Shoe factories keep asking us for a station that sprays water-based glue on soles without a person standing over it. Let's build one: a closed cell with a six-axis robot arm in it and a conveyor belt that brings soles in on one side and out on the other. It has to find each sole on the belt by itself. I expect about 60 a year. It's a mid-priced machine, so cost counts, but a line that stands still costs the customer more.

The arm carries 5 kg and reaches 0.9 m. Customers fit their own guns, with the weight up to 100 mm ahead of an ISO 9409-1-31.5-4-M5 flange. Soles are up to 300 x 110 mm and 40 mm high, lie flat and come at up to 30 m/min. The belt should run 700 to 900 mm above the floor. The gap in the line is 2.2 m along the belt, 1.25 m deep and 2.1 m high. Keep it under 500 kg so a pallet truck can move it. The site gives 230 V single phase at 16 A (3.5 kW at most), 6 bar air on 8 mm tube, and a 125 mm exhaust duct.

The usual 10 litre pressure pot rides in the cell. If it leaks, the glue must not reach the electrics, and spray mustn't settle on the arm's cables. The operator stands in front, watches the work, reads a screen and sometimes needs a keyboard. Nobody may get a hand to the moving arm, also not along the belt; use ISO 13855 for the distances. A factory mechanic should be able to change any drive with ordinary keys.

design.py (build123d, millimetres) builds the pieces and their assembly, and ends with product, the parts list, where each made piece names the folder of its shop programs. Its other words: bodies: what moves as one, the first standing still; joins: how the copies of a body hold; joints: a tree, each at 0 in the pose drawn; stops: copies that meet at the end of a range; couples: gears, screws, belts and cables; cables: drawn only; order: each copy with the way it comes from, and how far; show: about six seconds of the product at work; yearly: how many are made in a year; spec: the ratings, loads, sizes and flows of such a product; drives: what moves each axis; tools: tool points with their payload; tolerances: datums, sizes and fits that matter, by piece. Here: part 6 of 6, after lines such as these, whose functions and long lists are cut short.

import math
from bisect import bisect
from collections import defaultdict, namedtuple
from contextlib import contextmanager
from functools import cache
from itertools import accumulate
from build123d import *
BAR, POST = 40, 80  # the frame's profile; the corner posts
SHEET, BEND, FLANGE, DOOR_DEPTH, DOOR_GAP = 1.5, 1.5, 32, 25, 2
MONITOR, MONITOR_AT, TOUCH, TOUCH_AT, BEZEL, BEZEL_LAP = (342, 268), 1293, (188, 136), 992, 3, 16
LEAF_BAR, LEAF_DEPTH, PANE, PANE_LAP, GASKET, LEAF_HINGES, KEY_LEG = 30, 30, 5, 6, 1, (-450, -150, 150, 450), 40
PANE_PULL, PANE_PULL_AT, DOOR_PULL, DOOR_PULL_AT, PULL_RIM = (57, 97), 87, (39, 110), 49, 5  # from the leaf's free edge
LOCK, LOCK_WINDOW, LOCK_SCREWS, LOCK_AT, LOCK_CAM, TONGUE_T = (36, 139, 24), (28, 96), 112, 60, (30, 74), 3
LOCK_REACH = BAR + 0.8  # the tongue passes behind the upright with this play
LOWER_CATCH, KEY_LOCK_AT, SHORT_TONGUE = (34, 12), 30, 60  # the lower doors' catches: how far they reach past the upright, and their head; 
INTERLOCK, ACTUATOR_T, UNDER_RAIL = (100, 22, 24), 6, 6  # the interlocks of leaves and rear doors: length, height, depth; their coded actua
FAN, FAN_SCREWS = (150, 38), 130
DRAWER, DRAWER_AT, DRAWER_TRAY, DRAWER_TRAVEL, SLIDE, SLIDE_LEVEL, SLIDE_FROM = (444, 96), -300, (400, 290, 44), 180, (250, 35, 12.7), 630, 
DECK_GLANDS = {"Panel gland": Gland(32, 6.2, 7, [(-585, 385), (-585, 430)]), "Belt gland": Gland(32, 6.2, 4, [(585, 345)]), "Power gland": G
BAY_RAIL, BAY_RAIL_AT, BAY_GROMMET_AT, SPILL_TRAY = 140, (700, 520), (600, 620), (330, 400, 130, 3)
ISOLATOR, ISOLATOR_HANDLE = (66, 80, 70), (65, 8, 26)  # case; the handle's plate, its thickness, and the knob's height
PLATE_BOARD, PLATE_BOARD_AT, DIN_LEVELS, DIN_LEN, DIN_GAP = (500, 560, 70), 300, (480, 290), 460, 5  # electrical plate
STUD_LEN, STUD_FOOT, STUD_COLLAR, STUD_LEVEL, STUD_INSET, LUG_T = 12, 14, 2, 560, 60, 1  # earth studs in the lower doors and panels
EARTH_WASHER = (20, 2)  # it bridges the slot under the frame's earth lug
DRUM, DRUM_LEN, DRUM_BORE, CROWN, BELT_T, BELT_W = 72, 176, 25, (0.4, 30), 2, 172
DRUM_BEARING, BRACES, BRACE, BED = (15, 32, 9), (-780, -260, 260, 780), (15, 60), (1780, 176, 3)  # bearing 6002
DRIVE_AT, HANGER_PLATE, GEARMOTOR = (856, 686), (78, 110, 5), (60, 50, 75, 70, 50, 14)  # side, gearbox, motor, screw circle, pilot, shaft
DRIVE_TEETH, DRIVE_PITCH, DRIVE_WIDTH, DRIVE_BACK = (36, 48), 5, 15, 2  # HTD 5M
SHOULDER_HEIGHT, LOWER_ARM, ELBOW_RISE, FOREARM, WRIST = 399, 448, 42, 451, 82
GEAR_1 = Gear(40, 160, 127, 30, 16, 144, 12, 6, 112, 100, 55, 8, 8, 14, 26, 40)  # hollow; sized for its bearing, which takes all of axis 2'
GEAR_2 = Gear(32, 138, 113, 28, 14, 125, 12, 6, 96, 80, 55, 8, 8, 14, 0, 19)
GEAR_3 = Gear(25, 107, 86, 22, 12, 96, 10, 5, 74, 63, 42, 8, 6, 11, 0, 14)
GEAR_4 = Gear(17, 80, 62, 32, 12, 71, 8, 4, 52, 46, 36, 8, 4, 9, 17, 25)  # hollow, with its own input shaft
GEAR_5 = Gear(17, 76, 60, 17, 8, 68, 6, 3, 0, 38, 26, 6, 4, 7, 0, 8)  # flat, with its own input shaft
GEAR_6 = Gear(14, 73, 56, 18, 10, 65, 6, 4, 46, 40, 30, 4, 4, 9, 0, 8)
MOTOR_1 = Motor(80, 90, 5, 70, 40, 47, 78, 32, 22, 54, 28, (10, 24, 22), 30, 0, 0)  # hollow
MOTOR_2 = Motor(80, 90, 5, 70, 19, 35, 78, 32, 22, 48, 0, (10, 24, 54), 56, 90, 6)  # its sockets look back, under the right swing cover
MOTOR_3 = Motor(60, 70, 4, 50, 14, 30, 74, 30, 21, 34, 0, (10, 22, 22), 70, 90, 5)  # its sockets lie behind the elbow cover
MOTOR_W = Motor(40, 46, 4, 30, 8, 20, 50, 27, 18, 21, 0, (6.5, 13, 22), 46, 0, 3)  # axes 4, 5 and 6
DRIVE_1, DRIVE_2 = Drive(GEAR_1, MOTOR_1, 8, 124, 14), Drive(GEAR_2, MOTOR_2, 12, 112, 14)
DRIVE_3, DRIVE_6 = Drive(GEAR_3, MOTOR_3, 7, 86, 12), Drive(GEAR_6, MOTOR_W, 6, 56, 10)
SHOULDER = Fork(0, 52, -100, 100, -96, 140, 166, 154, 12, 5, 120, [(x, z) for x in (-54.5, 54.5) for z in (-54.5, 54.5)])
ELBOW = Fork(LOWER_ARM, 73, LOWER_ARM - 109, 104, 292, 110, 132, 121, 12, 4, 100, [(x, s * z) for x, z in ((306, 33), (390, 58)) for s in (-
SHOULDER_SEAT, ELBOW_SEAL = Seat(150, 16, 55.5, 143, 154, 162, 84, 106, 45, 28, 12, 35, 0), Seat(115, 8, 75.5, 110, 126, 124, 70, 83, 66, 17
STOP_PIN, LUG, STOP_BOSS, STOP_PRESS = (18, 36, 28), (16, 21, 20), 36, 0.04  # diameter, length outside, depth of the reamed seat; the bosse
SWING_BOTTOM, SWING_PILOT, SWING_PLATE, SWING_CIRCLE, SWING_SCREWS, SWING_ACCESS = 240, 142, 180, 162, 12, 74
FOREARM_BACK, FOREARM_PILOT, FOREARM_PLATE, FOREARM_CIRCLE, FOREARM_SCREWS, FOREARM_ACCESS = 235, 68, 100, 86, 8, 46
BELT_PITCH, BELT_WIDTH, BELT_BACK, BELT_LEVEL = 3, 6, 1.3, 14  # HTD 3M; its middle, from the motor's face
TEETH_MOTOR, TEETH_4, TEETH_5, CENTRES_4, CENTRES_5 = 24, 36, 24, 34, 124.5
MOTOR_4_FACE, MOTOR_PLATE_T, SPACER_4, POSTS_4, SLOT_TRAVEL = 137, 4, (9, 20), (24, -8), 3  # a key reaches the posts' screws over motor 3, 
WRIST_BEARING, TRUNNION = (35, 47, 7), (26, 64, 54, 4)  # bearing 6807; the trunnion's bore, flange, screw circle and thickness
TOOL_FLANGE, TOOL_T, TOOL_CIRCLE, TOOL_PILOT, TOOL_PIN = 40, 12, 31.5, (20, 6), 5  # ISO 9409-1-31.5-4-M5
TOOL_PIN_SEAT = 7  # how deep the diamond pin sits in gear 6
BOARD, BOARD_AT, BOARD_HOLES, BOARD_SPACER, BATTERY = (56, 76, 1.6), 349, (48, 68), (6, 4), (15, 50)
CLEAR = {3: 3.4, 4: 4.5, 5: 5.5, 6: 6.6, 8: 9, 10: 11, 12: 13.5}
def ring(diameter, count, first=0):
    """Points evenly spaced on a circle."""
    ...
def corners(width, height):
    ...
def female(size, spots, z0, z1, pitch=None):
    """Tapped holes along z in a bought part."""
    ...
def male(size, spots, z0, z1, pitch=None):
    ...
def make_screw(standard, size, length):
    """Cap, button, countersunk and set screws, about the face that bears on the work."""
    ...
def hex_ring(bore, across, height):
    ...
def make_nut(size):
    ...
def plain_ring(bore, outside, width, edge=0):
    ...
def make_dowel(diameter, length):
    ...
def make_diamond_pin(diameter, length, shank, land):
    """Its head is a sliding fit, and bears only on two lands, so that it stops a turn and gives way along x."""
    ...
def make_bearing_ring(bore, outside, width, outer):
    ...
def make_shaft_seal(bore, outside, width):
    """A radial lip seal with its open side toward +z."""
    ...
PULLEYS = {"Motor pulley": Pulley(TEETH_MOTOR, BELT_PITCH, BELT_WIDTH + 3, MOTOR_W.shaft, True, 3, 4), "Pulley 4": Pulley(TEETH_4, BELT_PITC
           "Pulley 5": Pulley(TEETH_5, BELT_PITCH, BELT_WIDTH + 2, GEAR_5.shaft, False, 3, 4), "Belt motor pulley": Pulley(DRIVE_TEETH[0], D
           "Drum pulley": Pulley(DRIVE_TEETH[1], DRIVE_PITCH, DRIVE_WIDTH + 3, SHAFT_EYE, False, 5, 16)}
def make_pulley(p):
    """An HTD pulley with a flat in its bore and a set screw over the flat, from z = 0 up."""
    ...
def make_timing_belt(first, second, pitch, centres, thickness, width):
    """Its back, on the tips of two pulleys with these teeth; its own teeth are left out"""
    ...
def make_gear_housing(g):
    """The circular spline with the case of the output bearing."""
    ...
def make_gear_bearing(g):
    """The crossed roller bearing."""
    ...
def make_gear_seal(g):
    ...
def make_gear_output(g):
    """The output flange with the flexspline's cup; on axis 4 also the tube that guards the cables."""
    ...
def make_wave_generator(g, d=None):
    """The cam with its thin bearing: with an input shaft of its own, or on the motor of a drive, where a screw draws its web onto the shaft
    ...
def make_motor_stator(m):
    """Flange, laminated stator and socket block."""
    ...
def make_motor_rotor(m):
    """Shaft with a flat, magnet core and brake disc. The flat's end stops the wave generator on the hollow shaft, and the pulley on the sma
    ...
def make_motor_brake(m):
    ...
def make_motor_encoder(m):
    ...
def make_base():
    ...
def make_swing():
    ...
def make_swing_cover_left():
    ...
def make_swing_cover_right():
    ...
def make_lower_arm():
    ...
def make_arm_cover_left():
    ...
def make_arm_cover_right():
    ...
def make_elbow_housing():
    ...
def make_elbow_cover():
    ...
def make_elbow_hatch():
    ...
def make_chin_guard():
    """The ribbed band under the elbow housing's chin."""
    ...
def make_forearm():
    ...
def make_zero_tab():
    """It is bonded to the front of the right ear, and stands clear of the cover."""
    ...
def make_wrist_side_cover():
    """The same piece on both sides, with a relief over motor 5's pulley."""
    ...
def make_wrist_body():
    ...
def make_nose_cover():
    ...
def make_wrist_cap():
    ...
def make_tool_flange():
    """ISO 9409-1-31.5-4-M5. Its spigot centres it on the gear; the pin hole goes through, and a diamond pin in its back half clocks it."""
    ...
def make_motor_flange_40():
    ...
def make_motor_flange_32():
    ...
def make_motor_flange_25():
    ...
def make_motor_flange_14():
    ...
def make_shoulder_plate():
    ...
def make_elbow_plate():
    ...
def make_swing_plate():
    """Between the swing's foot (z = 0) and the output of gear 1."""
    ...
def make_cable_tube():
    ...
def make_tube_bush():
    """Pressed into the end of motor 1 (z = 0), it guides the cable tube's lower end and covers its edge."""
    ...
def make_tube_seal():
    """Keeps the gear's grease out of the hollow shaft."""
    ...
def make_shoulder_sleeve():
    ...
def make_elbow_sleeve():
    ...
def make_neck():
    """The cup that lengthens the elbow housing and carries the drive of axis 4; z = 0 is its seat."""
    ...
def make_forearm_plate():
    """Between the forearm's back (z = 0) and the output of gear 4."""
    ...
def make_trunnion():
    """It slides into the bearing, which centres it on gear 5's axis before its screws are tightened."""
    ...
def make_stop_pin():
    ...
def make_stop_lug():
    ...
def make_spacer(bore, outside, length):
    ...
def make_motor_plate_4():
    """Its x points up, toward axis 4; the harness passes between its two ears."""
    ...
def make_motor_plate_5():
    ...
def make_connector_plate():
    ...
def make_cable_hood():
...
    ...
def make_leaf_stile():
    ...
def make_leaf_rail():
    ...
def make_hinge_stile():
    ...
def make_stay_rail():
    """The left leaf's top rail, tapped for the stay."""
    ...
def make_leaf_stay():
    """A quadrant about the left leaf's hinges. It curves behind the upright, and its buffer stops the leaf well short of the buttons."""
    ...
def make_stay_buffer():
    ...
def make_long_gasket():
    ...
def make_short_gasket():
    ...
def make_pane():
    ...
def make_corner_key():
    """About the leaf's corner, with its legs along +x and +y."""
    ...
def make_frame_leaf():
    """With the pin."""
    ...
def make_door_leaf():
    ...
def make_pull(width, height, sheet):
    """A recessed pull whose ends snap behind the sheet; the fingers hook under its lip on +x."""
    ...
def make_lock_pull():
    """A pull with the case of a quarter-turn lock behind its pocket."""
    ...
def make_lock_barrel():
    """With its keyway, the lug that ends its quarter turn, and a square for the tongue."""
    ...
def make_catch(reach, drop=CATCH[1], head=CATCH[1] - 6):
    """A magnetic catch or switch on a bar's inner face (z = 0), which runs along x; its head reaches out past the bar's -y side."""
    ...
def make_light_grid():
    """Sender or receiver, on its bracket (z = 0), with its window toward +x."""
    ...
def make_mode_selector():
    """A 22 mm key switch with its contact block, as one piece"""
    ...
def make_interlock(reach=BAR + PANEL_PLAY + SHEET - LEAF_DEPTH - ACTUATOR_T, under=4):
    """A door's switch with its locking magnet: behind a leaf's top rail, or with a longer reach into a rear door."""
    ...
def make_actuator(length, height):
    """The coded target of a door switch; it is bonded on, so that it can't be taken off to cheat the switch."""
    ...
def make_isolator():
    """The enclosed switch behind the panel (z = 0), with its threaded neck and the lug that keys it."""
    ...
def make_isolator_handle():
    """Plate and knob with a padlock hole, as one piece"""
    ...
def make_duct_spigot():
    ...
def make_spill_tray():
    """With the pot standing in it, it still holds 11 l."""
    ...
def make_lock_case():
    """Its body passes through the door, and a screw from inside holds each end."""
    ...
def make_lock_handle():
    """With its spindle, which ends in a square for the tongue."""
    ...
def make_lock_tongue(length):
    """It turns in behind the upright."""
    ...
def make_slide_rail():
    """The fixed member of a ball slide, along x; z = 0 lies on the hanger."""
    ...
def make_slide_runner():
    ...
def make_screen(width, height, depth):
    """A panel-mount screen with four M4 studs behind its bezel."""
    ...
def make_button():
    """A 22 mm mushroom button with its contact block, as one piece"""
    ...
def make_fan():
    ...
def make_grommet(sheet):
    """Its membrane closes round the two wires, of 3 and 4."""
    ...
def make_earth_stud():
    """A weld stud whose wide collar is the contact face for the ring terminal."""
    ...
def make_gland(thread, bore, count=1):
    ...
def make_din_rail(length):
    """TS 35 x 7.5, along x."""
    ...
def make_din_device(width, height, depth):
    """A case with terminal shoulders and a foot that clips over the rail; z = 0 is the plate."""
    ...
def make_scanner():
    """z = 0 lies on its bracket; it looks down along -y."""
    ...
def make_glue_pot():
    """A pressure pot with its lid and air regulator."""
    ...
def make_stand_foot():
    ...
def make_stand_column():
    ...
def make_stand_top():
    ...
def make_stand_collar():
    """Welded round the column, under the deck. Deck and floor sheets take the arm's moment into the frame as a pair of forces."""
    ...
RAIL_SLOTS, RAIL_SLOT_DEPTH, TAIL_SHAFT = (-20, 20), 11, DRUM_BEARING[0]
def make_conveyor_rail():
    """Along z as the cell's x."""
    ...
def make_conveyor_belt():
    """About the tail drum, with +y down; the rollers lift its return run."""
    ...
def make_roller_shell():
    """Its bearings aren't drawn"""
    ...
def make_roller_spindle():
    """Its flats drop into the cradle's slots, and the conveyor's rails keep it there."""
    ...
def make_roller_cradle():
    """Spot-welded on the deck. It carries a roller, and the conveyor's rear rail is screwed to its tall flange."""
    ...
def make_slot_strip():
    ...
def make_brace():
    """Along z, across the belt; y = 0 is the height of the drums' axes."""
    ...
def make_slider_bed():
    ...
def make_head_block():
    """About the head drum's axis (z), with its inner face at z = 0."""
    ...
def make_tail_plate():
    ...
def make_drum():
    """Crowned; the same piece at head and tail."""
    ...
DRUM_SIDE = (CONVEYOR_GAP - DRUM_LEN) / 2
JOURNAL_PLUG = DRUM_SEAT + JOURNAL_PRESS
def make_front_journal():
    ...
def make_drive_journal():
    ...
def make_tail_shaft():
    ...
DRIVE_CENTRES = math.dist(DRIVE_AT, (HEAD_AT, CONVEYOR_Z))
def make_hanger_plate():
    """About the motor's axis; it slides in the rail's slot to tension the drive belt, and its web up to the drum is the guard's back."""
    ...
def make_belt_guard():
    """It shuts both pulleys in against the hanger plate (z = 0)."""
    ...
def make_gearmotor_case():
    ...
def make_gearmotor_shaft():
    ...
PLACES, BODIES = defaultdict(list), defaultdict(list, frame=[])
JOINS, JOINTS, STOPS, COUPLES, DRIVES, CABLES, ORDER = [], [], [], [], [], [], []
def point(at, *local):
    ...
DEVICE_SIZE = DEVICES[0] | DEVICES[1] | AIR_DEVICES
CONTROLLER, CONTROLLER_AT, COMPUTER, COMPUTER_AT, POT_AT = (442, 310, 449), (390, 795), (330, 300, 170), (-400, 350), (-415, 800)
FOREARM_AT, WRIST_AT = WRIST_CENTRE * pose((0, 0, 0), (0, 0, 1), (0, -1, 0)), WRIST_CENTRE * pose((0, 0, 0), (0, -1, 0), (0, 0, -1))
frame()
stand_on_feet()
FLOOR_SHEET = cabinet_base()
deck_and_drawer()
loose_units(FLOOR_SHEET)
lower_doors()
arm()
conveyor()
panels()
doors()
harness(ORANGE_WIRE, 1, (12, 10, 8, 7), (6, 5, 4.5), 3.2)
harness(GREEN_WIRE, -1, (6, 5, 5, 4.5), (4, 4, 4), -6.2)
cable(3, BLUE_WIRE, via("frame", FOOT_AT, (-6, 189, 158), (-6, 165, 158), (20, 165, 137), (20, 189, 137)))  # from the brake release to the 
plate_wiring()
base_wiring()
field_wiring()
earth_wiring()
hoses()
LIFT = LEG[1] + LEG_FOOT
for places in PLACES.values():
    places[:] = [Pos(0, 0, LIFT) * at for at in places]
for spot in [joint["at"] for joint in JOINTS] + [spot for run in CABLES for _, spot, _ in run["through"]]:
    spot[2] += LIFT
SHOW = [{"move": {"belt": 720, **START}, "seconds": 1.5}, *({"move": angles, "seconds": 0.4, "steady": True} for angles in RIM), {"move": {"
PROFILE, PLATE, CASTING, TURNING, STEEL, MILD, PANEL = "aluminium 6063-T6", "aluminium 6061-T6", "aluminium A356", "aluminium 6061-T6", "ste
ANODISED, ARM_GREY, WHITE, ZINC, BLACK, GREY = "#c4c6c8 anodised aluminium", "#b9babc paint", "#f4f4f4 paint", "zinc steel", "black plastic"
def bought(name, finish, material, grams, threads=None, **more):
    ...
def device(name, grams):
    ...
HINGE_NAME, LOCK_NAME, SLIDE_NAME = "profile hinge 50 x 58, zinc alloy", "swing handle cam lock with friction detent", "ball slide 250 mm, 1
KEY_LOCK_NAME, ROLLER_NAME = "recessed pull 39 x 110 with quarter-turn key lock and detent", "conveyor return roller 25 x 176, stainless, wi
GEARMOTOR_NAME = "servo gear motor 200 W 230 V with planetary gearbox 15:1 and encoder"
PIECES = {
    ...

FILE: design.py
    "Levelling foot": bought("levelling foot M12 with lock nut, pad 40", ZINC, MILD, 200, male(12, [(0, 0)], 0, -22)),
    "Corner key": bought("corner key for 30 mm door profile", "aluminium", "aluminium A380", 70),
    "Long gasket": bought("glazing gasket for 5 mm, cut to length", "#8b8d90 rubber", "rubber EPDM", 32), "Short gasket": bought("glazing gasket for 5 mm, cut short", "#8b8d90 rubber", "rubber EPDM", 10),
    "Hinge frame leaf": bought(HINGE_NAME, "#b5b0a4 paint", "zinc", 55), "Hinge door leaf": bought(HINGE_NAME, "#b5b0a4 paint", "zinc", 40),
    "Door pull": bought("recessed pull 39 x 110, snap-in", GREY, "ABS", 16), "Pane pull": bought("recessed pull 57 x 97, snap-in", "#d0d0d0 plastic", "ABS", 20),
    "Door catch": bought("magnetic catch 40 N for 40 mm profile", GREY, "PA6", 45),
    "Lock pull": bought(KEY_LOCK_NAME, GREY, "PA6-GF30", 30), "Lock barrel": bought(KEY_LOCK_NAME, "#a9a7a2 paint", "zinc", 22, female(5, [(0, 0)], 0.2 - LOCK_REACH - TONGUE_T, 10 - LOCK_REACH)),
    "Stay buffer": bought("rubber buffer 20 x 30 on a steel core, M6", "black rubber", "rubber NR", 20, female(6, [(0, 0)], 0, 12)),
    **{f"Grid {part}": bought(f"safety light grid {part}, type 4, 14 mm resolution, 120 high, 24 V 3 W", "black paint", PROFILE, 90) for part in ("sender", "receiver")},
    "Mode selector": bought("key selector switch 22 mm, run and teach, key comes out in both, 2 NO and 2 NC, 24 V 4 A", BLACK, "PA6", 70, male(22, [(0, 0)], -SHEET, -16, 1.5)),
    "Rear door switch": bought("coded safety interlock 24 V 8 W with 500 N guard locking magnet, two channels, long reach", GREY, MILD, 520), "Rear door actuator": bought("coded actuator with armature for the long interlock", "nickel", MILD, 95),
    "Leaf switch": bought("coded safety interlock 24 V 8 W with 500 N guard locking magnet, two channels", GREY, MILD, 380), "Leaf actuator": bought("coded actuator with armature for the interlock", "nickel", MILD, 95),
    "Lock case": bought(LOCK_NAME, "chrome", "zinc", 260, female(4, LOCK_SPOTS, 0, 8)), "Lock handle": bought(LOCK_NAME, "chrome", "zinc", 75, female(5, [(0, 0)], 0.2 - LOCK_REACH - TONGUE_T, 10 - LOCK_REACH)),
    "Lock tongue": bought("cam lock tongue 74, square 8", ZINC, MILD, 32), "Short tongue": bought("cam lock tongue 60, square 8", ZINC, MILD, 27),
    "Slide rail": bought(SLIDE_NAME, ZINC, PANEL, 130, female(4, [(x, 0) for x in SLIDE_HOLES], 0, 5)), "Slide runner": bought(SLIDE_NAME, ZINC, PANEL, 90, female(4, [(x, 0) for x in SLIDE_HOLES], 5.05, SLIDE[2])),
    "Keyboard": bought("cordless keyboard with touch pad", BLACK, "ABS", 400),
    "Monitor": bought("panel monitor 14 inch, display 286 x 214, 24 V 20 W", "#262626 plastic", "ABS", 2800, male(4, screen_studs(MONITOR), 0, -9)),
    "Touch panel": bought("touch panel 7 inch, 24 V 8 W", "#262626 plastic", "ABS", 600, male(4, screen_studs(TOUCH), 0, -9)),
    "Stop button": bought("mushroom stop button 22 mm, latching, 2 NC, 24 V 4 A", "#d81420 plastic", "PA6", 60, male(22, [(0, 0)], 0, -16, 1.5)),
    "Start button": bought("mushroom start button 22 mm, 1 NO, 24 V 4 A", "#4fc81e plastic", "PA6", 55, male(22, [(0, 0)], 0, -16, 1.5)),
    "Fan": bought("filter fan 150 mm, 24 V 6 W, with guard", BLACK, "PBT-GF30", 420, female(4, corners(FAN_SCREWS, FAN_SCREWS), 0, 12)),
    "Duct spigot": bought("flanged duct spigot 125", ZINC, PANEL, 170), "Spill tray": bought("spill tray 16 l", BLACK, "HDPE", 900),
    **{piece: bought(f"split cable gland M{g.thread} x 1.5, IP66, for {g.count} x {g.bore - 0.2:g} mm at most", GREY, "PA6", g.thread, male(g.thread, [(0, 0)], 0, -10, 1.5)) for piece, g in DECK_GLANDS.items()},
    "Rim sealant": bought("polyurethane sealant, bead round the deck", "#4a4a4a rubber", "rubber", 40), "Stand sealant": bought("polyurethane sealant, bead round the stand", "#4a4a4a rubber", "rubber", 50),
    "Bay grommet": bought("membrane grommet 34 for sheet of 1.5, for two wires", "black rubber", "rubber EPDM", 6),
    "Isolator": bought("main switch 230 V 25 A, two poles, enclosed, for a keyed 22 mm hole", "#8d9092 plastic", "PC-ABS V0", 220, male(22, [(0, 0)], SHEET + ISOLATOR_HANDLE[1] - 2, SHEET, 1.5)),
    "Isolator handle": bought("padlockable handle for the main switch", "#d81420 plastic", "PA6", 45, female(22, [(0, 0)], 0, ISOLATOR_HANDLE[1] - 1, 1.5)),
    "Pendant socket": bought("teach pendant socket M20, 19 pins, with bridging plug", "nickel", "zinc", 80, male(20, [(0, 0)], 0, -14, 1.5)),
    "Mains gland": bought("cable gland M20 x 1.5", GREY, "PA6", 12, male(20, [(0, 0)], 0, -10, 1.5)), "Hose coupling": bought("self-closing bulkhead coupling M16 x 1.5 for 8 mm tube, 10 bar", "nickel", "brass C360", 40, male(16, [(0, 0)], 0, -10, 1.5)),
    "DIN rail": bought("DIN rail TS 35 x 7.5", ZINC, PANEL, 150), "Short DIN rail": bought("DIN rail TS 35 x 7.5, cut short", ZINC, PANEL, 46), "Earth lug": bought("earth ring terminal M5", "tin", "copper", 0.5),
    "Earthing washer": bought("toothed earthing washer 5.3 x 20 x 2 for aluminium profile", "stainless steel", "stainless steel 420", 4.5),
    "Earth stud": bought("earth weld stud M5 x 10 with contact collar 14", "steel", MILD, 4, male(5, [(0, 0)], STUD_LEN, STUD_COLLAR)), "Earth bar": device("earth bar, 12 terminals", 110),
    "Air regulator": device("air filter regulator 10 bar with shut-off, gauge and two outlets", 280), "Air valve": device("3/2 solenoid air valve, normally closed, 24 V 2 W, in a splash-proof IP65 housing", 120),
    "Terminal block": device("terminal block L, N, PE, 24 V and 0 V, 32 A", 180), "Breaker": device("circuit breaker C16 with 30 mA residual current trip, type B, 230 V, two poles", 330),
    "Mains filter": device("mains filter 230 V 20 A", 600), "Contactor": device("safety contactor 230 V 25 A, coil 24 V, first channel", 400), "Second contactor": device("safety contactor 230 V 25 A, coil 24 V, second channel", 400),
    "Belt driver": device("servo driver 230 V 200 W, 5 A peak, with 24 V control supply, encoder output and safe torque off", 900), "Power supply": device("power supply 230 V to 24 V 10 A, 240 W", 1000), "Safety relay": device("safety relay 24 V, two channels, with monitored reset and delayed contacts", 200),
    "Fuse block": device("electronic fuse 24 V, eight channels, each set to 1 to 4 A", 160), "Guard controller": device("safety controller 24 V 4 W, 20 inputs, 4 safe outputs, with gating and mode selection", 260),
    "PLC": device("PLC 24 V 10 W, 14 inputs, 10 outputs", 450), "Ethernet switch": device("Ethernet switch 24 V 4 W, 8 ports", 350),
    "Arm controller": bought("six-axis servo controller 230 V 2.4 kW, with separate control supply, brake outputs, belt tracking, safe zone and standstill monitoring, and safe torque off", "#5d6063 paint", PANEL, 28500),
    "Computer": bought("industrial computer 230 V 250 W", "black paint", PANEL, 7000), "Glue pot": bought("pressure pot 10 l, 6 bar, with regulator and relief valve", "stainless steel", "stainless steel 304", 9000),
    "Scanner": bought("laser line scanner 24 V 12 W", "black paint", PLATE, 1400, female(5, SCANNER_SCREWS, 0, 12)),
    "Roller shell": bought(ROLLER_NAME, "stainless steel", "stainless steel 304", 190), "Roller spindle": bought(ROLLER_NAME, "stainless steel", "stainless steel 304", 90),
    "Drum spacer": bought("support ring DIN 988 15 x 21 x 2", "steel", STEEL, 2.6),
    "Slot strip": bought("slot cover strip for 8 mm slot", BLACK, "PVC", 45),
    "Conveyor belt": bought(f"PU conveyor belt {BELT_W} x {BELT_T}, spliced on the conveyor", "#5f8f55 rubber", "TPU", 1600),
    "Gear motor": bought(GEARMOTOR_NAME, "#8e9092 paint", PLATE, 1700, female(5, ring(GEARMOTOR[3], 4, 45), 0, -12)), "Gear motor shaft": bought(GEARMOTOR_NAME, "steel", STEEL, 95),
    "Drive belt": bought("timing belt HTD 445-5M-15", "black rubber", "rubber CR", 25),
}

if __name__ == "__main__":
    assembly = Compound(children=[
        *[at * make_long_rail() for at in PLACES["Long rail"]],  # Long rail
        *[at * make_lower_upright() for at in PLACES["Lower upright"]],  # Lower upright
        *[at * make_upper_upright() for at in PLACES["Upper upright"]],  # Upper upright
        *[at * make_corner_post() for at in PLACES["Corner post"]],  # Corner post
        *[at * make_side_rail() for at in PLACES["Side rail"]],  # Side rail
        *[at * make_lintel() for at in PLACES["Lintel"]],  # Lintel
        *[at * make_floor_member() for at in PLACES["Floor member"]],  # Floor member
        *[at * make_rear_post() for at in PLACES["Rear post"]],  # Rear post
        *[at * make_corner_cap() for at in PLACES["Corner cap"]],  # Corner cap
        *[at * make_rear_cap() for at in PLACES["Rear cap"]],  # Rear cap
        *[at * make_floor() for at in PLACES["Floor"]],  # Floor
        *[at * make_drawer_panel() for at in PLACES["Drawer panel"]],  # Drawer panel
        *[at * make_rear_panel() for at in PLACES["Rear panel"]],  # Rear panel
        *[at * make_inlet_panel() for at in PLACES["Inlet panel"]],  # Inlet panel
        *[at * make_stand_foot() for at in PLACES["Stand foot"]],  # Stand foot
        *[at * make_stand_column() for at in PLACES["Stand column"]],  # Stand column
        *[at * make_stand_top() for at in PLACES["Stand top"]],  # Stand top
        *[at * make_electrical_plate() for at in PLACES["Electrical plate"]],  # Electrical plate
        *[at * make_deck() for at in PLACES["Deck"]],  # Deck
        *[at * make_drawer_hanger() for at in PLACES["Drawer hanger"]],  # Drawer hanger
        *[at * make_drawer_front() for at in PLACES["Drawer front"]],  # Drawer front
        *[at * make_drawer_tray() for at in PLACES["Drawer tray"]],  # Drawer tray
        *[at * make_base() for at in PLACES["Base"]],  # Base
        *[at * make_motor_flange_40() for at in PLACES["Motor flange 40"]],  # Motor flange 40
        *[at * make_tube_bush() for at in PLACES["Tube bush"]],  # Tube bush
        *[at * make_motor_flange_32() for at in PLACES["Motor flange 32"]],  # Motor flange 32
        *[at * make_stop_pin() for at in PLACES["Stop pin"]],  # Stop pin
        *[at * make_connector_plate() for at in PLACES["Connector plate"]],  # Connector plate
        *[at * make_swing() for at in PLACES["Swing"]],  # Swing
        *[at * make_swing_plate() for at in PLACES["Swing plate"]],  # Swing plate
        *[at * make_cable_tube() for at in PLACES["Cable tube"]],  # Cable tube
        *[at * make_stop_lug() for at in PLACES["Stop lug"]],  # Stop lug
        *[at * make_lower_arm() for at in PLACES["Lower arm"]],  # Lower arm
        *[at * make_shoulder_plate() for at in PLACES["Shoulder plate"]],  # Shoulder plate
        *[at * make_shoulder_sleeve() for at in PLACES["Shoulder sleeve"]],  # Shoulder sleeve
        *[at * make_elbow_housing() for at in PLACES["Elbow housing"]],  # Elbow housing
        *[at * make_chin_guard() for at in PLACES["Chin guard"]],  # Chin guard
        *[at * make_motor_flange_25() for at in PLACES["Motor flange 25"]],  # Motor flange 25
        *[at * make_elbow_plate() for at in PLACES["Elbow plate"]],  # Elbow plate

        *[at * make_elbow_sleeve() for at in PLACES["Elbow sleeve"]],  # Elbow sleeve
        *[at * make_neck() for at in PLACES["Neck"]],  # Neck
        *[at * make_motor_plate_4() for at in PLACES["Motor plate 4"]],  # Motor plate 4
        *[at * make_forearm() for at in PLACES["Forearm"]],  # Forearm
        *[at * make_forearm_plate() for at in PLACES["Forearm plate"]],  # Forearm plate
        *[at * make_wrist_body() for at in PLACES["Wrist body"]],  # Wrist body
        *[at * make_wrist_cap() for at in PLACES["Wrist cap"]],  # Wrist cap
        *[at * make_trunnion() for at in PLACES["Trunnion"]],  # Trunnion
        *[at * make_motor_plate_5() for at in PLACES["Motor plate 5"]],  # Motor plate 5
        *[at * make_motor_flange_14() for at in PLACES["Motor flange 14"]],  # Motor flange 14
        *[at * make_nose_cover() for at in PLACES["Nose cover"]],  # Nose cover
        *[at * make_tool_flange() for at in PLACES["Tool flange"]],  # Tool flange
        *[at * make_encoder_board() for at in PLACES["Encoder board"]],  # Encoder board
        *[at * make_swing_cover_left() for at in PLACES["Swing cover left"]],  # Swing cover left
        *[at * make_swing_cover_right() for at in PLACES["Swing cover right"]],  # Swing cover right
        *[at * make_arm_cover_left() for at in PLACES["Arm cover left"]],  # Arm cover left
        *[at * make_wrist_side_cover() for at in PLACES["Wrist side cover"]],  # Wrist side cover
        *[at * make_arm_cover_right() for at in PLACES["Arm cover right"]],  # Arm cover right
        *[at * make_elbow_hatch() for at in PLACES["Elbow hatch"]],  # Elbow hatch
        *[at * make_zero_tab() for at in PLACES["Zero tab"]],  # Zero tab
        *[at * make_elbow_cover() for at in PLACES["Elbow cover"]],  # Elbow cover
        *[at * make_conveyor_rail() for at in PLACES["Conveyor rail"]],  # Conveyor rail
        *[at * make_brace() for at in PLACES["Brace"]],  # Brace
        *[at * make_slider_bed() for at in PLACES["Slider bed"]],  # Slider bed
        *[at * make_drum() for at in PLACES["Drum"]],  # Drum
        *[at * make_tail_shaft() for at in PLACES["Tail shaft"]],  # Tail shaft
        *[at * make_tail_plate() for at in PLACES["Tail plate"]],  # Tail plate
        *[at * make_front_journal() for at in PLACES["Front journal"]],  # Front journal
        *[at * make_head_block() for at in PLACES["Head block"]],  # Head block
        *[at * make_drive_journal() for at in PLACES["Drive journal"]],  # Drive journal
        *[at * make_hanger_plate() for at in PLACES["Hanger plate"]],  # Hanger plate
        *[at * make_scanner_bracket() for at in PLACES["Scanner bracket"]],  # Scanner bracket
        *[at * make_screen_panel() for at in PLACES["Screen panel"]],  # Screen panel
        *[at * make_side_panel() for at in PLACES["Side panel"]],  # Side panel
        *[at * make_service_rail() for at in PLACES["Service rail"]],  # Service rail
        *[at * make_belt_panel() for at in PLACES["Belt panel"]],  # Belt panel
        *[at * make_roof() for at in PLACES["Roof"]],  # Roof
        *[at * make_front_door() for at in PLACES["Front door"]],  # Front door
        *[at * make_vent_door() for at in PLACES["Vent door"]],  # Vent door
        *[at * make_side_door() for at in PLACES["Side door"]],  # Side door
        *[at * make_rear_door() for at in PLACES["Rear door"]],  # Rear door
        *[at * make_hinge_stile() for at in PLACES["Hinge stile"]],  # Hinge stile
        *[at * make_leaf_rail() for at in PLACES["Leaf rail"]],  # Leaf rail
        *[at * make_pane() for at in PLACES["Pane"]],  # Pane
        *[at * make_leaf_stile() for at in PLACES["Leaf stile"]],  # Leaf stile
        *[at * make_stand_collar() for at in PLACES["Stand collar"]],  # Stand collar
        *[at * make_bay_wall() for at in PLACES["Bay wall"]],  # Bay wall
        *[at * make_belt_guard() for at in PLACES["Belt guard"]],  # Belt guard
        *[at * make_plate_hanger() for at in PLACES["Plate hanger"]],  # Plate hanger
        *[at * make_roller_cradle() for at in PLACES["Roller cradle"]],  # Roller cradle
        *[at * make_drawer_box() for at in PLACES["Drawer box"]],  # Drawer box
        *[at * make_grid_bracket() for at in PLACES["Grid bracket"]],  # Grid bracket
        *[at * make_stay_rail() for at in PLACES["Stay rail"]],  # Stay rail
        *[at * make_leaf_stay() for at in PLACES["Leaf stay"]],  # Leaf stay
        *[at * make_foot_block() for at in PLACES["Foot block"]],  # Foot block
        *[at * make_cable_hood() for at in PLACES["Cable hood"]],  # Cable hood
        *[at * make_levelling_foot() for at in PLACES["Levelling foot"]],  # Levelling foot
        *[at * make_anchor() for at in PLACES["Anchor"]],  # Anchor
        *[at * make_slot_nut() for at in PLACES["Slot nut"]],  # Slot nut
        *[at * make_hammer_nut() for at in PLACES["Hammer nut"]],  # Hammer nut
        *[at * make_spring_nut() for at in PLACES["Spring nut"]],  # Spring nut
        *[at * make_shim() for at in PLACES["Shim"]],  # Shim
        *[at * make_earth_stud() for at in PLACES["Earth stud"]],  # Earth stud
        *[at * plain_ring(5.3, 10, LUG_T) for at in PLACES["Earth lug"]],  # Earth lug
        *[at * plain_ring(5.3, *EARTH_WASHER) for at in PLACES["Earthing washer"]],  # Earthing washer
        *[at * make_nut(5) for at in PLACES["Nut M5"]],  # Nut M5
        *[at * make_gland(20, 11.2) for at in PLACES["Mains gland"]],  # Mains gland
        *[at * hex_ring(20, 26, 4) for at in PLACES["Lock nut M20"]],  # Lock nut M20
        *[at * make_gland(16, 8.2) for at in PLACES["Hose coupling"]],  # Hose coupling
        *[at * hex_ring(16, 22, 4) for at in PLACES["Lock nut M16"]],  # Lock nut M16
        *[at * make_dowel(8, 24) for at in PLACES["Dowel 8x24"]],  # Dowel 8x24
        *[at * make_din_rail(DIN_LEN) for at in PLACES["DIN rail"]],  # DIN rail
        *[at * make_din_rail(BAY_RAIL) for at in PLACES["Short DIN rail"]],  # Short DIN rail
        *[at * make_din_device(*DEVICE_SIZE["Terminal block"]) for at in PLACES["Terminal block"]],  # Terminal block
        *[at * make_isolator() for at in PLACES["Isolator"]],  # Isolator
        *[at * make_isolator_handle() for at in PLACES["Isolator handle"]],  # Isolator handle
        *[at * make_mode_selector() for at in PLACES["Mode selector"]],  # Mode selector
        *[at * make_round_socket(20) for at in PLACES["Pendant socket"]],  # Pendant socket
        *[at * make_din_device(*DEVICE_SIZE["Breaker"]) for at in PLACES["Breaker"]],  # Breaker
        *[at * make_din_device(*DEVICE_SIZE["Mains filter"]) for at in PLACES["Mains filter"]],  # Mains filter
        *[at * make_din_device(*DEVICE_SIZE["Contactor"]) for at in PLACES["Contactor"]],  # Contactor
        *[at * make_din_device(*DEVICE_SIZE["Second contactor"]) for at in PLACES["Second contactor"]],  # Second contactor
        *[at * make_din_device(*DEVICE_SIZE["Belt driver"]) for at in PLACES["Belt driver"]],  # Belt driver
        *[at * make_din_device(*DEVICE_SIZE["Power supply"]) for at in PLACES["Power supply"]],  # Power supply
        *[at * make_din_device(*DEVICE_SIZE["Safety relay"]) for at in PLACES["Safety relay"]],  # Safety relay
        *[at * make_din_device(*DEVICE_SIZE["Guard controller"]) for at in PLACES["Guard controller"]],  # Guard controller
        *[at * make_din_device(*DEVICE_SIZE["Fuse block"]) for at in PLACES["Fuse block"]],  # Fuse block
        *[at * make_din_device(*DEVICE_SIZE["PLC"]) for at in PLACES["PLC"]],  # PLC
        *[at * make_din_device(*DEVICE_SIZE["Ethernet switch"]) for at in PLACES["Ethernet switch"]],  # Ethernet switch
        *[at * make_din_device(*DEVICE_SIZE["Air regulator"]) for at in PLACES["Air regulator"]],  # Air regulator
        *[at * make_din_device(*DEVICE_SIZE["Air valve"]) for at in PLACES["Air valve"]],  # Air valve
        *[at * make_din_device(*DEVICE_SIZE["Earth bar"]) for at in PLACES["Earth bar"]],  # Earth bar
        *[at * rounded_box(*CONTROLLER, 6) for at in PLACES["Arm controller"]],  # Arm controller
        *[at * rounded_box(*COMPUTER, 4) for at in PLACES["Computer"]],  # Computer
        *[at * make_glue_pot() for at in PLACES["Glue pot"]],  # Glue pot
        *[at * make_gland(*DECK_GLANDS["Panel gland"][:3]) for at in PLACES["Panel gland"]],  # Panel gland
        *[at * make_gland(*DECK_GLANDS["Belt gland"][:3]) for at in PLACES["Belt gland"]],  # Belt gland
        *[at * make_gland(*DECK_GLANDS["Power gland"][:3]) for at in PLACES["Power gland"]],  # Power gland
        *[at * make_gland(*DECK_GLANDS["Feedback gland"][:3]) for at in PLACES["Feedback gland"]],  # Feedback gland
        *[at * make_rim_sealant() for at in PLACES["Rim sealant"]],  # Rim sealant
        *[at * make_stand_sealant() for at in PLACES["Stand sealant"]],  # Stand sealant
        *[at * make_grommet(SHEET) for at in PLACES["Bay grommet"]],  # Bay grommet
        *[at * make_spill_tray() for at in PLACES["Spill tray"]],  # Spill tray
        *[at * make_duct_spigot() for at in PLACES["Duct spigot"]],  # Duct spigot
        *[at * make_pull(*DOOR_PULL, SHEET) for at in PLACES["Door pull"]],  # Door pull
        *[at * make_slide_rail() for at in PLACES["Slide rail"]],  # Slide rail
        *[at * make_slide_runner() for at in PLACES["Slide runner"]],  # Slide runner
        *[at * rounded_box(354, 140, 22, 8) for at in PLACES["Keyboard"]],  # Keyboard
        *[at * make_motor_stator(MOTOR_1) for at in PLACES["Motor 1 stator"]],  # Motor 1 stator
        *[at * make_motor_brake(MOTOR_1) for at in PLACES["Motor 1 brake"]],  # Motor 1 brake
        *[at * make_motor_encoder(MOTOR_1) for at in PLACES["Motor 1 encoder"]],  # Motor 1 encoder
        *[at * make_motor_rotor(MOTOR_1) for at in PLACES["Motor 1 rotor"]],  # Motor 1 rotor
        *[at * make_gear_housing(GEAR_1) for at in PLACES["Gear 1 circular spline"]],  # Gear 1 circular spline
        *[at * make_gear_bearing(GEAR_1) for at in PLACES["Gear 1 crossed roller bearing"]],  # Gear 1 crossed roller bearing
        *[at * make_gear_seal(GEAR_1) for at in PLACES["Gear 1 seal"]],  # Gear 1 seal
        *[at * make_gear_output(GEAR_1) for at in PLACES["Gear 1 flexspline"]],  # Gear 1 flexspline
        *[at * make_wave_generator(GEAR_1, DRIVE_1) for at in PLACES["Gear 1 wave generator"]],  # Gear 1 wave generator
        *[at * hex_ring(40, 50, 8) for at in PLACES["Lock nut M40"]],  # Lock nut M40
        *[at * make_tube_seal() for at in PLACES["Tube seal"]],  # Tube seal
        *[at * make_release_button(16) for at in PLACES["Brake release"]],  # Brake release
        *[at * make_round_socket(32) for at in PLACES["Power socket"]],  # Power socket
        *[at * hex_ring(32, 36, 5) for at in PLACES["Lock nut M32"]],  # Lock nut M32
        *[at * make_round_socket(20) for at in PLACES["Feedback socket"]],  # Feedback socket
        *[at * make_blanking_plug(SWING_ACCESS) for at in PLACES["Swing plug"]],  # Swing plug
        *[at * make_shoulder_damper() for at in PLACES["Shoulder damper"]],  # Shoulder damper
        *[at * make_motor_stator(MOTOR_2) for at in PLACES["Motor 2 stator"]],  # Motor 2 stator
        *[at * make_motor_brake(MOTOR_2) for at in PLACES["Motor 2 brake"]],  # Motor 2 brake
        *[at * make_motor_encoder(MOTOR_2) for at in PLACES["Motor 2 encoder"]],  # Motor 2 encoder
        *[at * make_motor_rotor(MOTOR_2) for at in PLACES["Motor 2 rotor"]],  # Motor 2 rotor
        *[at * make_gear_housing(GEAR_2) for at in PLACES["Gear 2 circular spline"]],  # Gear 2 circular spline
        *[at * make_gear_bearing(GEAR_2) for at in PLACES["Gear 2 crossed roller bearing"]],  # Gear 2 crossed roller bearing
        *[at * make_gear_seal(GEAR_2) for at in PLACES["Gear 2 seal"]],  # Gear 2 seal
        *[at * make_gear_output(GEAR_2) for at in PLACES["Gear 2 flexspline"]],  # Gear 2 flexspline
        *[at * make_wave_generator(GEAR_2, DRIVE_2) for at in PLACES["Gear 2 wave generator"]],  # Gear 2 wave generator
        *[at * make_bearing_ring(SHOULDER.sleeve, SHOULDER_SEAT.ring, SHOULDER_SEAT.width, False) for at in PLACES["Bearing 6824 inner ring"]],  # Bearing 6824 inner ring
        *[at * make_bearing_ring(SHOULDER.sleeve, SHOULDER_SEAT.ring, SHOULDER_SEAT.width, True) for at in PLACES["Bearing 6824 outer ring"]],  # Bearing 6824 outer ring
        *[at * make_motor_stator(MOTOR_3) for at in PLACES["Motor 3 stator"]],  # Motor 3 stator
        *[at * make_motor_brake(MOTOR_3) for at in PLACES["Motor 3 brake"]],  # Motor 3 brake
        *[at * make_motor_encoder(MOTOR_3) for at in PLACES["Motor 3 encoder"]],  # Motor 3 encoder
        *[at * make_motor_rotor(MOTOR_3) for at in PLACES["Motor 3 rotor"]],  # Motor 3 rotor
        *[at * make_gear_housing(GEAR_3) for at in PLACES["Gear 3 circular spline"]],  # Gear 3 circular spline
        *[at * make_gear_bearing(GEAR_3) for at in PLACES["Gear 3 crossed roller bearing"]],  # Gear 3 crossed roller bearing
        *[at * make_gear_seal(GEAR_3) for at in PLACES["Gear 3 seal"]],  # Gear 3 seal
        *[at * make_gear_output(GEAR_3) for at in PLACES["Gear 3 flexspline"]],  # Gear 3 flexspline
        *[at * make_wave_generator(GEAR_3, DRIVE_3) for at in PLACES["Gear 3 wave generator"]],  # Gear 3 wave generator
        *[at * make_shaft_seal(ELBOW.sleeve, ELBOW_SEAL.ring, ELBOW_SEAL.width) for at in PLACES["Elbow seal"]],  # Elbow seal
        *[at * make_gear_housing(GEAR_4) for at in PLACES["Gear 4 circular spline"]],  # Gear 4 circular spline
        *[at * make_gear_bearing(GEAR_4) for at in PLACES["Gear 4 crossed roller bearing"]],  # Gear 4 crossed roller bearing
        *[at * make_gear_seal(GEAR_4) for at in PLACES["Gear 4 seal"]],  # Gear 4 seal
        *[at * make_gear_output(GEAR_4) for at in PLACES["Gear 4 flexspline"]],  # Gear 4 flexspline
        *[at * make_wave_generator(GEAR_4) for at in PLACES["Gear 4 wave generator"]],  # Gear 4 wave generator
        *[at * make_spacer(CLEAR[4], *SPACER_4) for at in PLACES["Motor spacer"]],  # Motor spacer
        *[at * make_pulley(PULLEYS["Pulley 4"]) for at in PLACES["Pulley 4"]],  # Pulley 4
        *[at * make_motor_stator(MOTOR_W) for at in PLACES["Wrist motor stator"]],  # Wrist motor stator
        *[at * make_motor_brake(MOTOR_W) for at in PLACES["Wrist motor brake"]],  # Wrist motor brake
        *[at * make_motor_encoder(MOTOR_W) for at in PLACES["Wrist motor encoder"]],  # Wrist motor encoder
        *[at * make_motor_rotor(MOTOR_W) for at in PLACES["Wrist motor rotor"]],  # Wrist motor rotor
        *[at * make_pulley(PULLEYS["Motor pulley"]) for at in PLACES["Motor pulley"]],  # Motor pulley
        *[at * make_timing_belt(TEETH_MOTOR, TEETH_4, BELT_PITCH, CENTRES_4, BELT_BACK, BELT_WIDTH) for at in PLACES["Belt 4"]],  # Belt 4
        *[at * make_blanking_plug(FOREARM_ACCESS) for at in PLACES["Forearm plug"]],  # Forearm plug
        *[at * make_bearing_ring(*WRIST_BEARING, False) for at in PLACES["Bearing 6807 inner ring"]],  # Bearing 6807 inner ring
        *[at * make_bearing_ring(*WRIST_BEARING, True) for at in PLACES["Bearing 6807 outer ring"]],  # Bearing 6807 outer ring
        *[at * make_gear_housing(GEAR_5) for at in PLACES["Gear 5 circular spline"]],  # Gear 5 circular spline
        *[at * make_gear_bearing(GEAR_5) for at in PLACES["Gear 5 crossed roller bearing"]],  # Gear 5 crossed roller bearing
        *[at * make_gear_seal(GEAR_5) for at in PLACES["Gear 5 seal"]],  # Gear 5 seal
        *[at * make_gear_output(GEAR_5) for at in PLACES["Gear 5 flexspline"]],  # Gear 5 flexspline
        *[at * make_wave_generator(GEAR_5) for at in PLACES["Gear 5 wave generator"]],  # Gear 5 wave generator
        *[at * make_pulley(PULLEYS["Pulley 5"]) for at in PLACES["Pulley 5"]],  # Pulley 5
        *[at * make_timing_belt(TEETH_MOTOR, TEETH_5, BELT_PITCH, CENTRES_5, BELT_BACK, BELT_WIDTH) for at in PLACES["Belt 5"]],  # Belt 5
        *[at * make_gear_housing(GEAR_6) for at in PLACES["Gear 6 circular spline"]],  # Gear 6 circular spline
        *[at * make_gear_bearing(GEAR_6) for at in PLACES["Gear 6 crossed roller bearing"]],  # Gear 6 crossed roller bearing
        *[at * make_gear_seal(GEAR_6) for at in PLACES["Gear 6 seal"]],  # Gear 6 seal
        *[at * make_gear_output(GEAR_6) for at in PLACES["Gear 6 flexspline"]],  # Gear 6 flexspline
        *[at * make_wave_generator(GEAR_6, DRIVE_6) for at in PLACES["Gear 6 wave generator"]],  # Gear 6 wave generator
        *[at * make_dowel(5, 12) for at in PLACES["Dowel 5x12"]],  # Dowel 5x12
        *[at * make_diamond_pin(TOOL_PIN, 12, TOOL_PIN_SEAT, 1) for at in PLACES["Diamond pin"]],  # Diamond pin
        *[at * make_spacer(3.2, *BOARD_SPACER) for at in PLACES["Board spacer"]],  # Board spacer
        *[at * make_battery_clip() for at in PLACES["Battery clip"]],  # Battery clip
        *[at * make_encoder_battery() for at in PLACES["Encoder battery"]],  # Encoder battery
        *[at * make_slot_strip() for at in PLACES["Slot strip"]],  # Slot strip
        *[at * make_bearing_ring(*DRUM_BEARING, False) for at in PLACES["Bearing 6002 inner ring"]],  # Bearing 6002 inner ring
        *[at * make_bearing_ring(*DRUM_BEARING, True) for at in PLACES["Bearing 6002 outer ring"]],  # Bearing 6002 outer ring
        *[at * make_spacer(TAIL_SHAFT + 0.1, 21, DRUM_SIDE) for at in PLACES["Drum spacer"]],  # Drum spacer
        *[at * make_conveyor_belt() for at in PLACES["Conveyor belt"]],  # Conveyor belt
        *[at * make_roller_shell() for at in PLACES["Roller shell"]],  # Roller shell
        *[at * make_roller_spindle() for at in PLACES["Roller spindle"]],  # Roller spindle
        *[at * make_gearmotor_case() for at in PLACES["Gear motor"]],  # Gear motor
        *[at * make_gearmotor_shaft() for at in PLACES["Gear motor shaft"]],  # Gear motor shaft
        *[at * make_pulley(PULLEYS["Belt motor pulley"]) for at in PLACES["Belt motor pulley"]],  # Belt motor pulley
        *[at * make_pulley(PULLEYS["Drum pulley"]) for at in PLACES["Drum pulley"]],  # Drum pulley
        *[at * make_timing_belt(*DRIVE_TEETH, DRIVE_PITCH, DRIVE_CENTRES, DRIVE_BACK, DRIVE_WIDTH) for at in PLACES["Drive belt"]],  # Drive belt
        *[at * make_scanner() for at in PLACES["Scanner"]],  # Scanner
        *[at * make_screen(*MONITOR, 45) for at in PLACES["Monitor"]],  # Monitor
        *[at * make_nut(4) for at in PLACES["Nut M4"]],  # Nut M4
        *[at * make_screen(*TOUCH, 32) for at in PLACES["Touch panel"]],  # Touch panel
        *[at * make_button() for at in PLACES["Stop button"]],  # Stop button
        *[at * hex_ring(22, 28, 6) for at in PLACES["Button nut"]],  # Button nut
        *[at * make_button() for at in PLACES["Start button"]],  # Start button
        *[at * make_catch(BAR - SHEET, *LOWER_CATCH) for at in PLACES["Door catch"]],  # Door catch
        *[at * make_frame_leaf() for at in PLACES["Hinge frame leaf"]],  # Hinge frame leaf
        *[at * make_door_leaf() for at in PLACES["Hinge door leaf"]],  # Hinge door leaf
        *[at * make_fan() for at in PLACES["Fan"]],  # Fan
        *[at * make_interlock(BAR - SHEET - ACTUATOR_T, UNDER_RAIL) for at in PLACES["Rear door switch"]],  # Rear door switch
        *[at * make_actuator(*INTERLOCK[:2]) for at in PLACES["Rear door actuator"]],  # Rear door actuator
        *[at * make_lock_case() for at in PLACES["Lock case"]],  # Lock case
        *[at * make_lock_handle() for at in PLACES["Lock handle"]],  # Lock handle
        *[at * make_lock_tongue(LOCK_CAM[1]) for at in PLACES["Lock tongue"]],  # Lock tongue
        *[at * make_lock_tongue(SHORT_TONGUE) for at in PLACES["Short tongue"]],  # Short tongue
        *[at * make_lock_pull() for at in PLACES["Lock pull"]],  # Lock pull
        *[at * make_lock_barrel() for at in PLACES["Lock barrel"]],  # Lock barrel
        *[at * make_stay_buffer() for at in PLACES["Stay buffer"]],  # Stay buffer
        *[at * make_light_grid() for at in PLACES["Grid sender"]],  # Grid sender
        *[at * make_light_grid() for at in PLACES["Grid receiver"]],  # Grid receiver
        *[at * make_interlock() for at in PLACES["Leaf switch"]],  # Leaf switch
        *[at * make_actuator(*INTERLOCK[:2]) for at in PLACES["Leaf actuator"]],  # Leaf actuator
        *[at * make_long_gasket() for at in PLACES["Long gasket"]],  # Long gasket
        *[at * make_corner_key() for at in PLACES["Corner key"]],  # Corner key
        *[at * make_short_gasket() for at in PLACES["Short gasket"]],  # Short gasket
        *[at * make_pull(*PANE_PULL, PANE) for at in PLACES["Pane pull"]],  # Pane pull
        *[at * make_screw("ISO7380", 4, 8) for at in PLACES["Button screw M4x8"]],  # Button screw M4x8
        *[at * make_screw("ISO7380", 4, 10) for at in PLACES["Button screw M4x10"]],  # Button screw M4x10
        *[at * make_screw("ISO7380", 5, 10) for at in PLACES["Button screw M5x10"]],  # Button screw M5x10
        *[at * make_screw("ISO7380", 5, 12) for at in PLACES["Button screw M5x12"]],  # Button screw M5x12
        *[at * make_screw("ISO7380", 3, 8) for at in PLACES["Button screw M3x8"]],  # Button screw M3x8
        *[at * make_screw("ISO7380", 6, 12) for at in PLACES["Button screw M6x12"]],  # Button screw M6x12
        *[at * make_screw("ISO7380", 8, 12) for at in PLACES["Button screw M8x12"]],  # Button screw M8x12
        *[at * make_screw("ISO4762", 3, 10) for at in PLACES["Cap screw M3x10"]],  # Cap screw M3x10
        *[at * make_screw("ISO4762", 3, 12) for at in PLACES["Cap screw M3x12"]],  # Cap screw M3x12
        *[at * make_screw("ISO4762", 3, 16) for at in PLACES["Cap screw M3x16"]],  # Cap screw M3x16
        *[at * make_screw("ISO4762", 3, 20) for at in PLACES["Cap screw M3x20"]],  # Cap screw M3x20
        *[at * make_screw("ISO4762", 3, 35) for at in PLACES["Cap screw M3x35"]],  # Cap screw M3x35
        *[at * make_screw("ISO4762", 4, 10) for at in PLACES["Cap screw M4x10"]],  # Cap screw M4x10
        *[at * make_screw("ISO4762", 4, 12) for at in PLACES["Cap screw M4x12"]],  # Cap screw M4x12
        *[at * make_screw("ISO4762", 4, 14) for at in PLACES["Cap screw M4x14"]],  # Cap screw M4x14
        *[at * make_screw("ISO4762", 4, 16) for at in PLACES["Cap screw M4x16"]],  # Cap screw M4x16
        *[at * make_screw("ISO4762", 4, 20) for at in PLACES["Cap screw M4x20"]],  # Cap screw M4x20
        *[at * make_screw("ISO4762", 4, 25) for at in PLACES["Cap screw M4x25"]],  # Cap screw M4x25
        *[at * make_screw("ISO4762", 4, 30) for at in PLACES["Cap screw M4x30"]],  # Cap screw M4x30
        *[at * make_screw("ISO4762", 5, 12) for at in PLACES["Cap screw M5x12"]],  # Cap screw M5x12
        *[at * make_screw("ISO4762", 5, 16) for at in PLACES["Cap screw M5x16"]],  # Cap screw M5x16
        *[at * make_screw("ISO4762", 5, 25) for at in PLACES["Cap screw M5x25"]],  # Cap screw M5x25
        *[at * make_screw("ISO4762", 5, 30) for at in PLACES["Cap screw M5x30"]],  # Cap screw M5x30
        *[at * make_screw("ISO4762", 6, 20) for at in PLACES["Cap screw M6x20"]],  # Cap screw M6x20
        *[at * make_screw("ISO4762", 6, 35) for at in PLACES["Cap screw M6x35"]],  # Cap screw M6x35
        *[at * make_screw("ISO4762", 6, 40) for at in PLACES["Cap screw M6x40"]],  # Cap screw M6x40
        *[at * make_screw("ISO4762", 6, 55) for at in PLACES["Cap screw M6x55"]],  # Cap screw M6x55
        *[at * make_screw("ISO4762", 6, 60) for at in PLACES["Cap screw M6x60"]],  # Cap screw M6x60
        *[at * make_screw("ISO4762", 8, 20) for at in PLACES["Cap screw M8x20"]],  # Cap screw M8x20
        *[at * make_screw("ISO4762", 8, 25) for at in PLACES["Cap screw M8x25"]],  # Cap screw M8x25
        *[at * make_screw("ISO4762", 12, 35) for at in PLACES["Cap screw M12x35"]],  # Cap screw M12x35
        *[at * make_screw("ISO10642", 3, 10) for at in PLACES["Countersunk screw M3x10"]],  # Countersunk screw M3x10
        *[at * make_screw("ISO10642", 5, 12) for at in PLACES["Countersunk screw M5x12"]],  # Countersunk screw M5x12
        *[at * make_screw("ISO10642", 5, 16) for at in PLACES["Countersunk screw M5x16"]],  # Countersunk screw M5x16
        *[at * make_screw("ISO4026", 3, 4) for at in PLACES["Set screw M3x4"]],  # Set screw M3x4
        *[at * make_screw("ISO4026", 5, 16) for at in PLACES["Set screw M5x16"]],  # Set screw M5x16
        *[at * make_screw("ISO4027", 6, 10) for at in PLACES["Cone screw"]],  # Cone screw
    ])

product = {
    "name": "Enclosed six-axis cell for gluing shoe soles",
    "yearly": 60,
    "pieces": PIECES,
    "bodies": dict(BODIES),
    "joins": JOINS,
    "tolerances": {  # steel in aluminium, where the press fit is the only hold
        "Drum": {"features": [{"at": [0, 0, s * (DRUM_LEN - DRUM_BEARING[2]) / 2], "size": "H7"} for s in (-1, 1)]},
        **{journal: {"features": [{"at": [JOURNAL_PLUG / 2, 0, -DRUM_BEARING[2] / 2], "size": "h6"}]} for journal in ("Front journal", "Drive journal")},
        "Stop lug": {"features": [{"at": [(LUG[0] + STOP_PRESS) / 2, 0, -LUG[2] / 2], "size": "h6"}]},
    },
    "joints": JOINTS,
    "stops": STOPS,
    "couples": COUPLES,
    "drives": DRIVES,
    "tools": [{"on": "Tool flange-1", "at": point(Pos(0, 0, LIFT) * WRIST_AT, 0, 0, WRIST), "payload_kg": 5}],

    # Mains, 230 V 16 A: cord and gland, main switch in the rear panel, terminal block, breaker C16 with a 30 mA residual current trip, filter. Its doors open only with a key.
    #   Its earth core goes on to the electrical plate's lug and the earth bar; frame, deck, stand and each lower door and panel have a wire of their own from there.
    #   The arm and the gear motor are earthed by their power cables; behind the upper panels and in the glue bay there is only 24 V.
    #   From the filter, always on: computer (1.1 A), power supply (1.3 A) and the controller's control supply (0.6 A), which feeds its logic, the brakes and the encoders.
    #   Through both contactors: only the drive power of the arm controller (10.5 A) and of the belt driver (1.5 A).
    # 24 V 10 A, from the power supply, always on, through the fuse block's eight channels of 2 A: safety relay with the contactors' coils (0.5 A); guard controller with light grids and
    #   interlocks (2.1 A, so its channel is set to 3 A); PLC with touch panel and air valve (1.1 A); switch (0.2 A); scanner (0.5 A); belt driver's logic (0.5 A); two door fans (0.5 A); exhaust (0.3 A).
    # Emergency stop, two channels: the stop button and the pendant's, to the safety relay, in every mode. Its prompt contacts have the controller brake the axes; its delayed ones
    #   then drop both contactors. The start button goes straight to its reset input.
    # Guards, two channels each, to the guard controller: two leaf and two rear door interlocks, two light grids, the pendant's enabling switch and the key selector.
    #   Its safe outputs stop the arm and take away its torque, take away the belt's, and unlock leaves and rear doors once all stands still; after a trip it waits for the start button.
    #   Run: any guard stops arm, belt and air valve. A grid's lowest 45 mm are gated for one sole's length of belt, and only while the arm stands still; a higher beam, or a longer shadow, trips it.
    #   The controller's safe zone keeps the arm off panes and walls, and 400 mm from both grids: a hand's way at 2 m/s in the 0.2 s that grid and arm take to stop (ISO 13855).
    #   Teach: belt and air valve are off, and the enabling switch bridges only the guards, for the arm alone, at 250 mm/s at most. The controller reports to the PLC.
    #   The monitor takes video and 24 V from the computer.
    # Arm: the controller's six drivers (peak 12, 12, 7.5, 2.7, 2.7, 2.7 A) and its 24 V brake outputs (0.5, 0.5, 0.35, 0.25, 0.25, 0.25 A) reach the power socket by the orange cable.
    #   Its 26 cores: 18 phases (0.75 mm2 for motors 1 and 2, 0.5 for motor 3, 0.25 for the wrist), earth (0.75), six brake cores (0.14) and their common return (0.5).
    #   Four branch off for each motor's plug, so 22 pass axes 1 and 2, 18 axis 3 and 10 axis 4. The button on the connector plate has the controller lift a chosen brake without drive power.
    #   The green cable is the encoders' bus with its 24 V. The board in the lower arm makes 5 V of it, and feeds the encoders' turn counters from the battery by a core of their own.
    # Belt: the belt driver (peak 5 A) reaches the gear motor by an orange cable and its encoder by a green one; the PLC sets its speed.
    #   The driver hands the encoder's pulses on to the scanner, which starts a scan at a sole's edge, and to the controller, which follows the sole down the belt.
    # Air, 6 bar: rear coupling, filter regulator, and from there to the pot's regulator (1 to 3 bar) and, through the valve that the PLC switches, to the deck.
    #   Water-based glue runs from the pot to the deck. The user's gun plugs into the two couplings there, which close without it. The exhaust draws on the gluing room and the glue bay; the deck drains into the spill tray.
    "cables": CABLES,
    "order": ORDER,
    "show": SHOW,
    "spec": {"grams": 410000, "volts": 230, "watts": 3500},
}
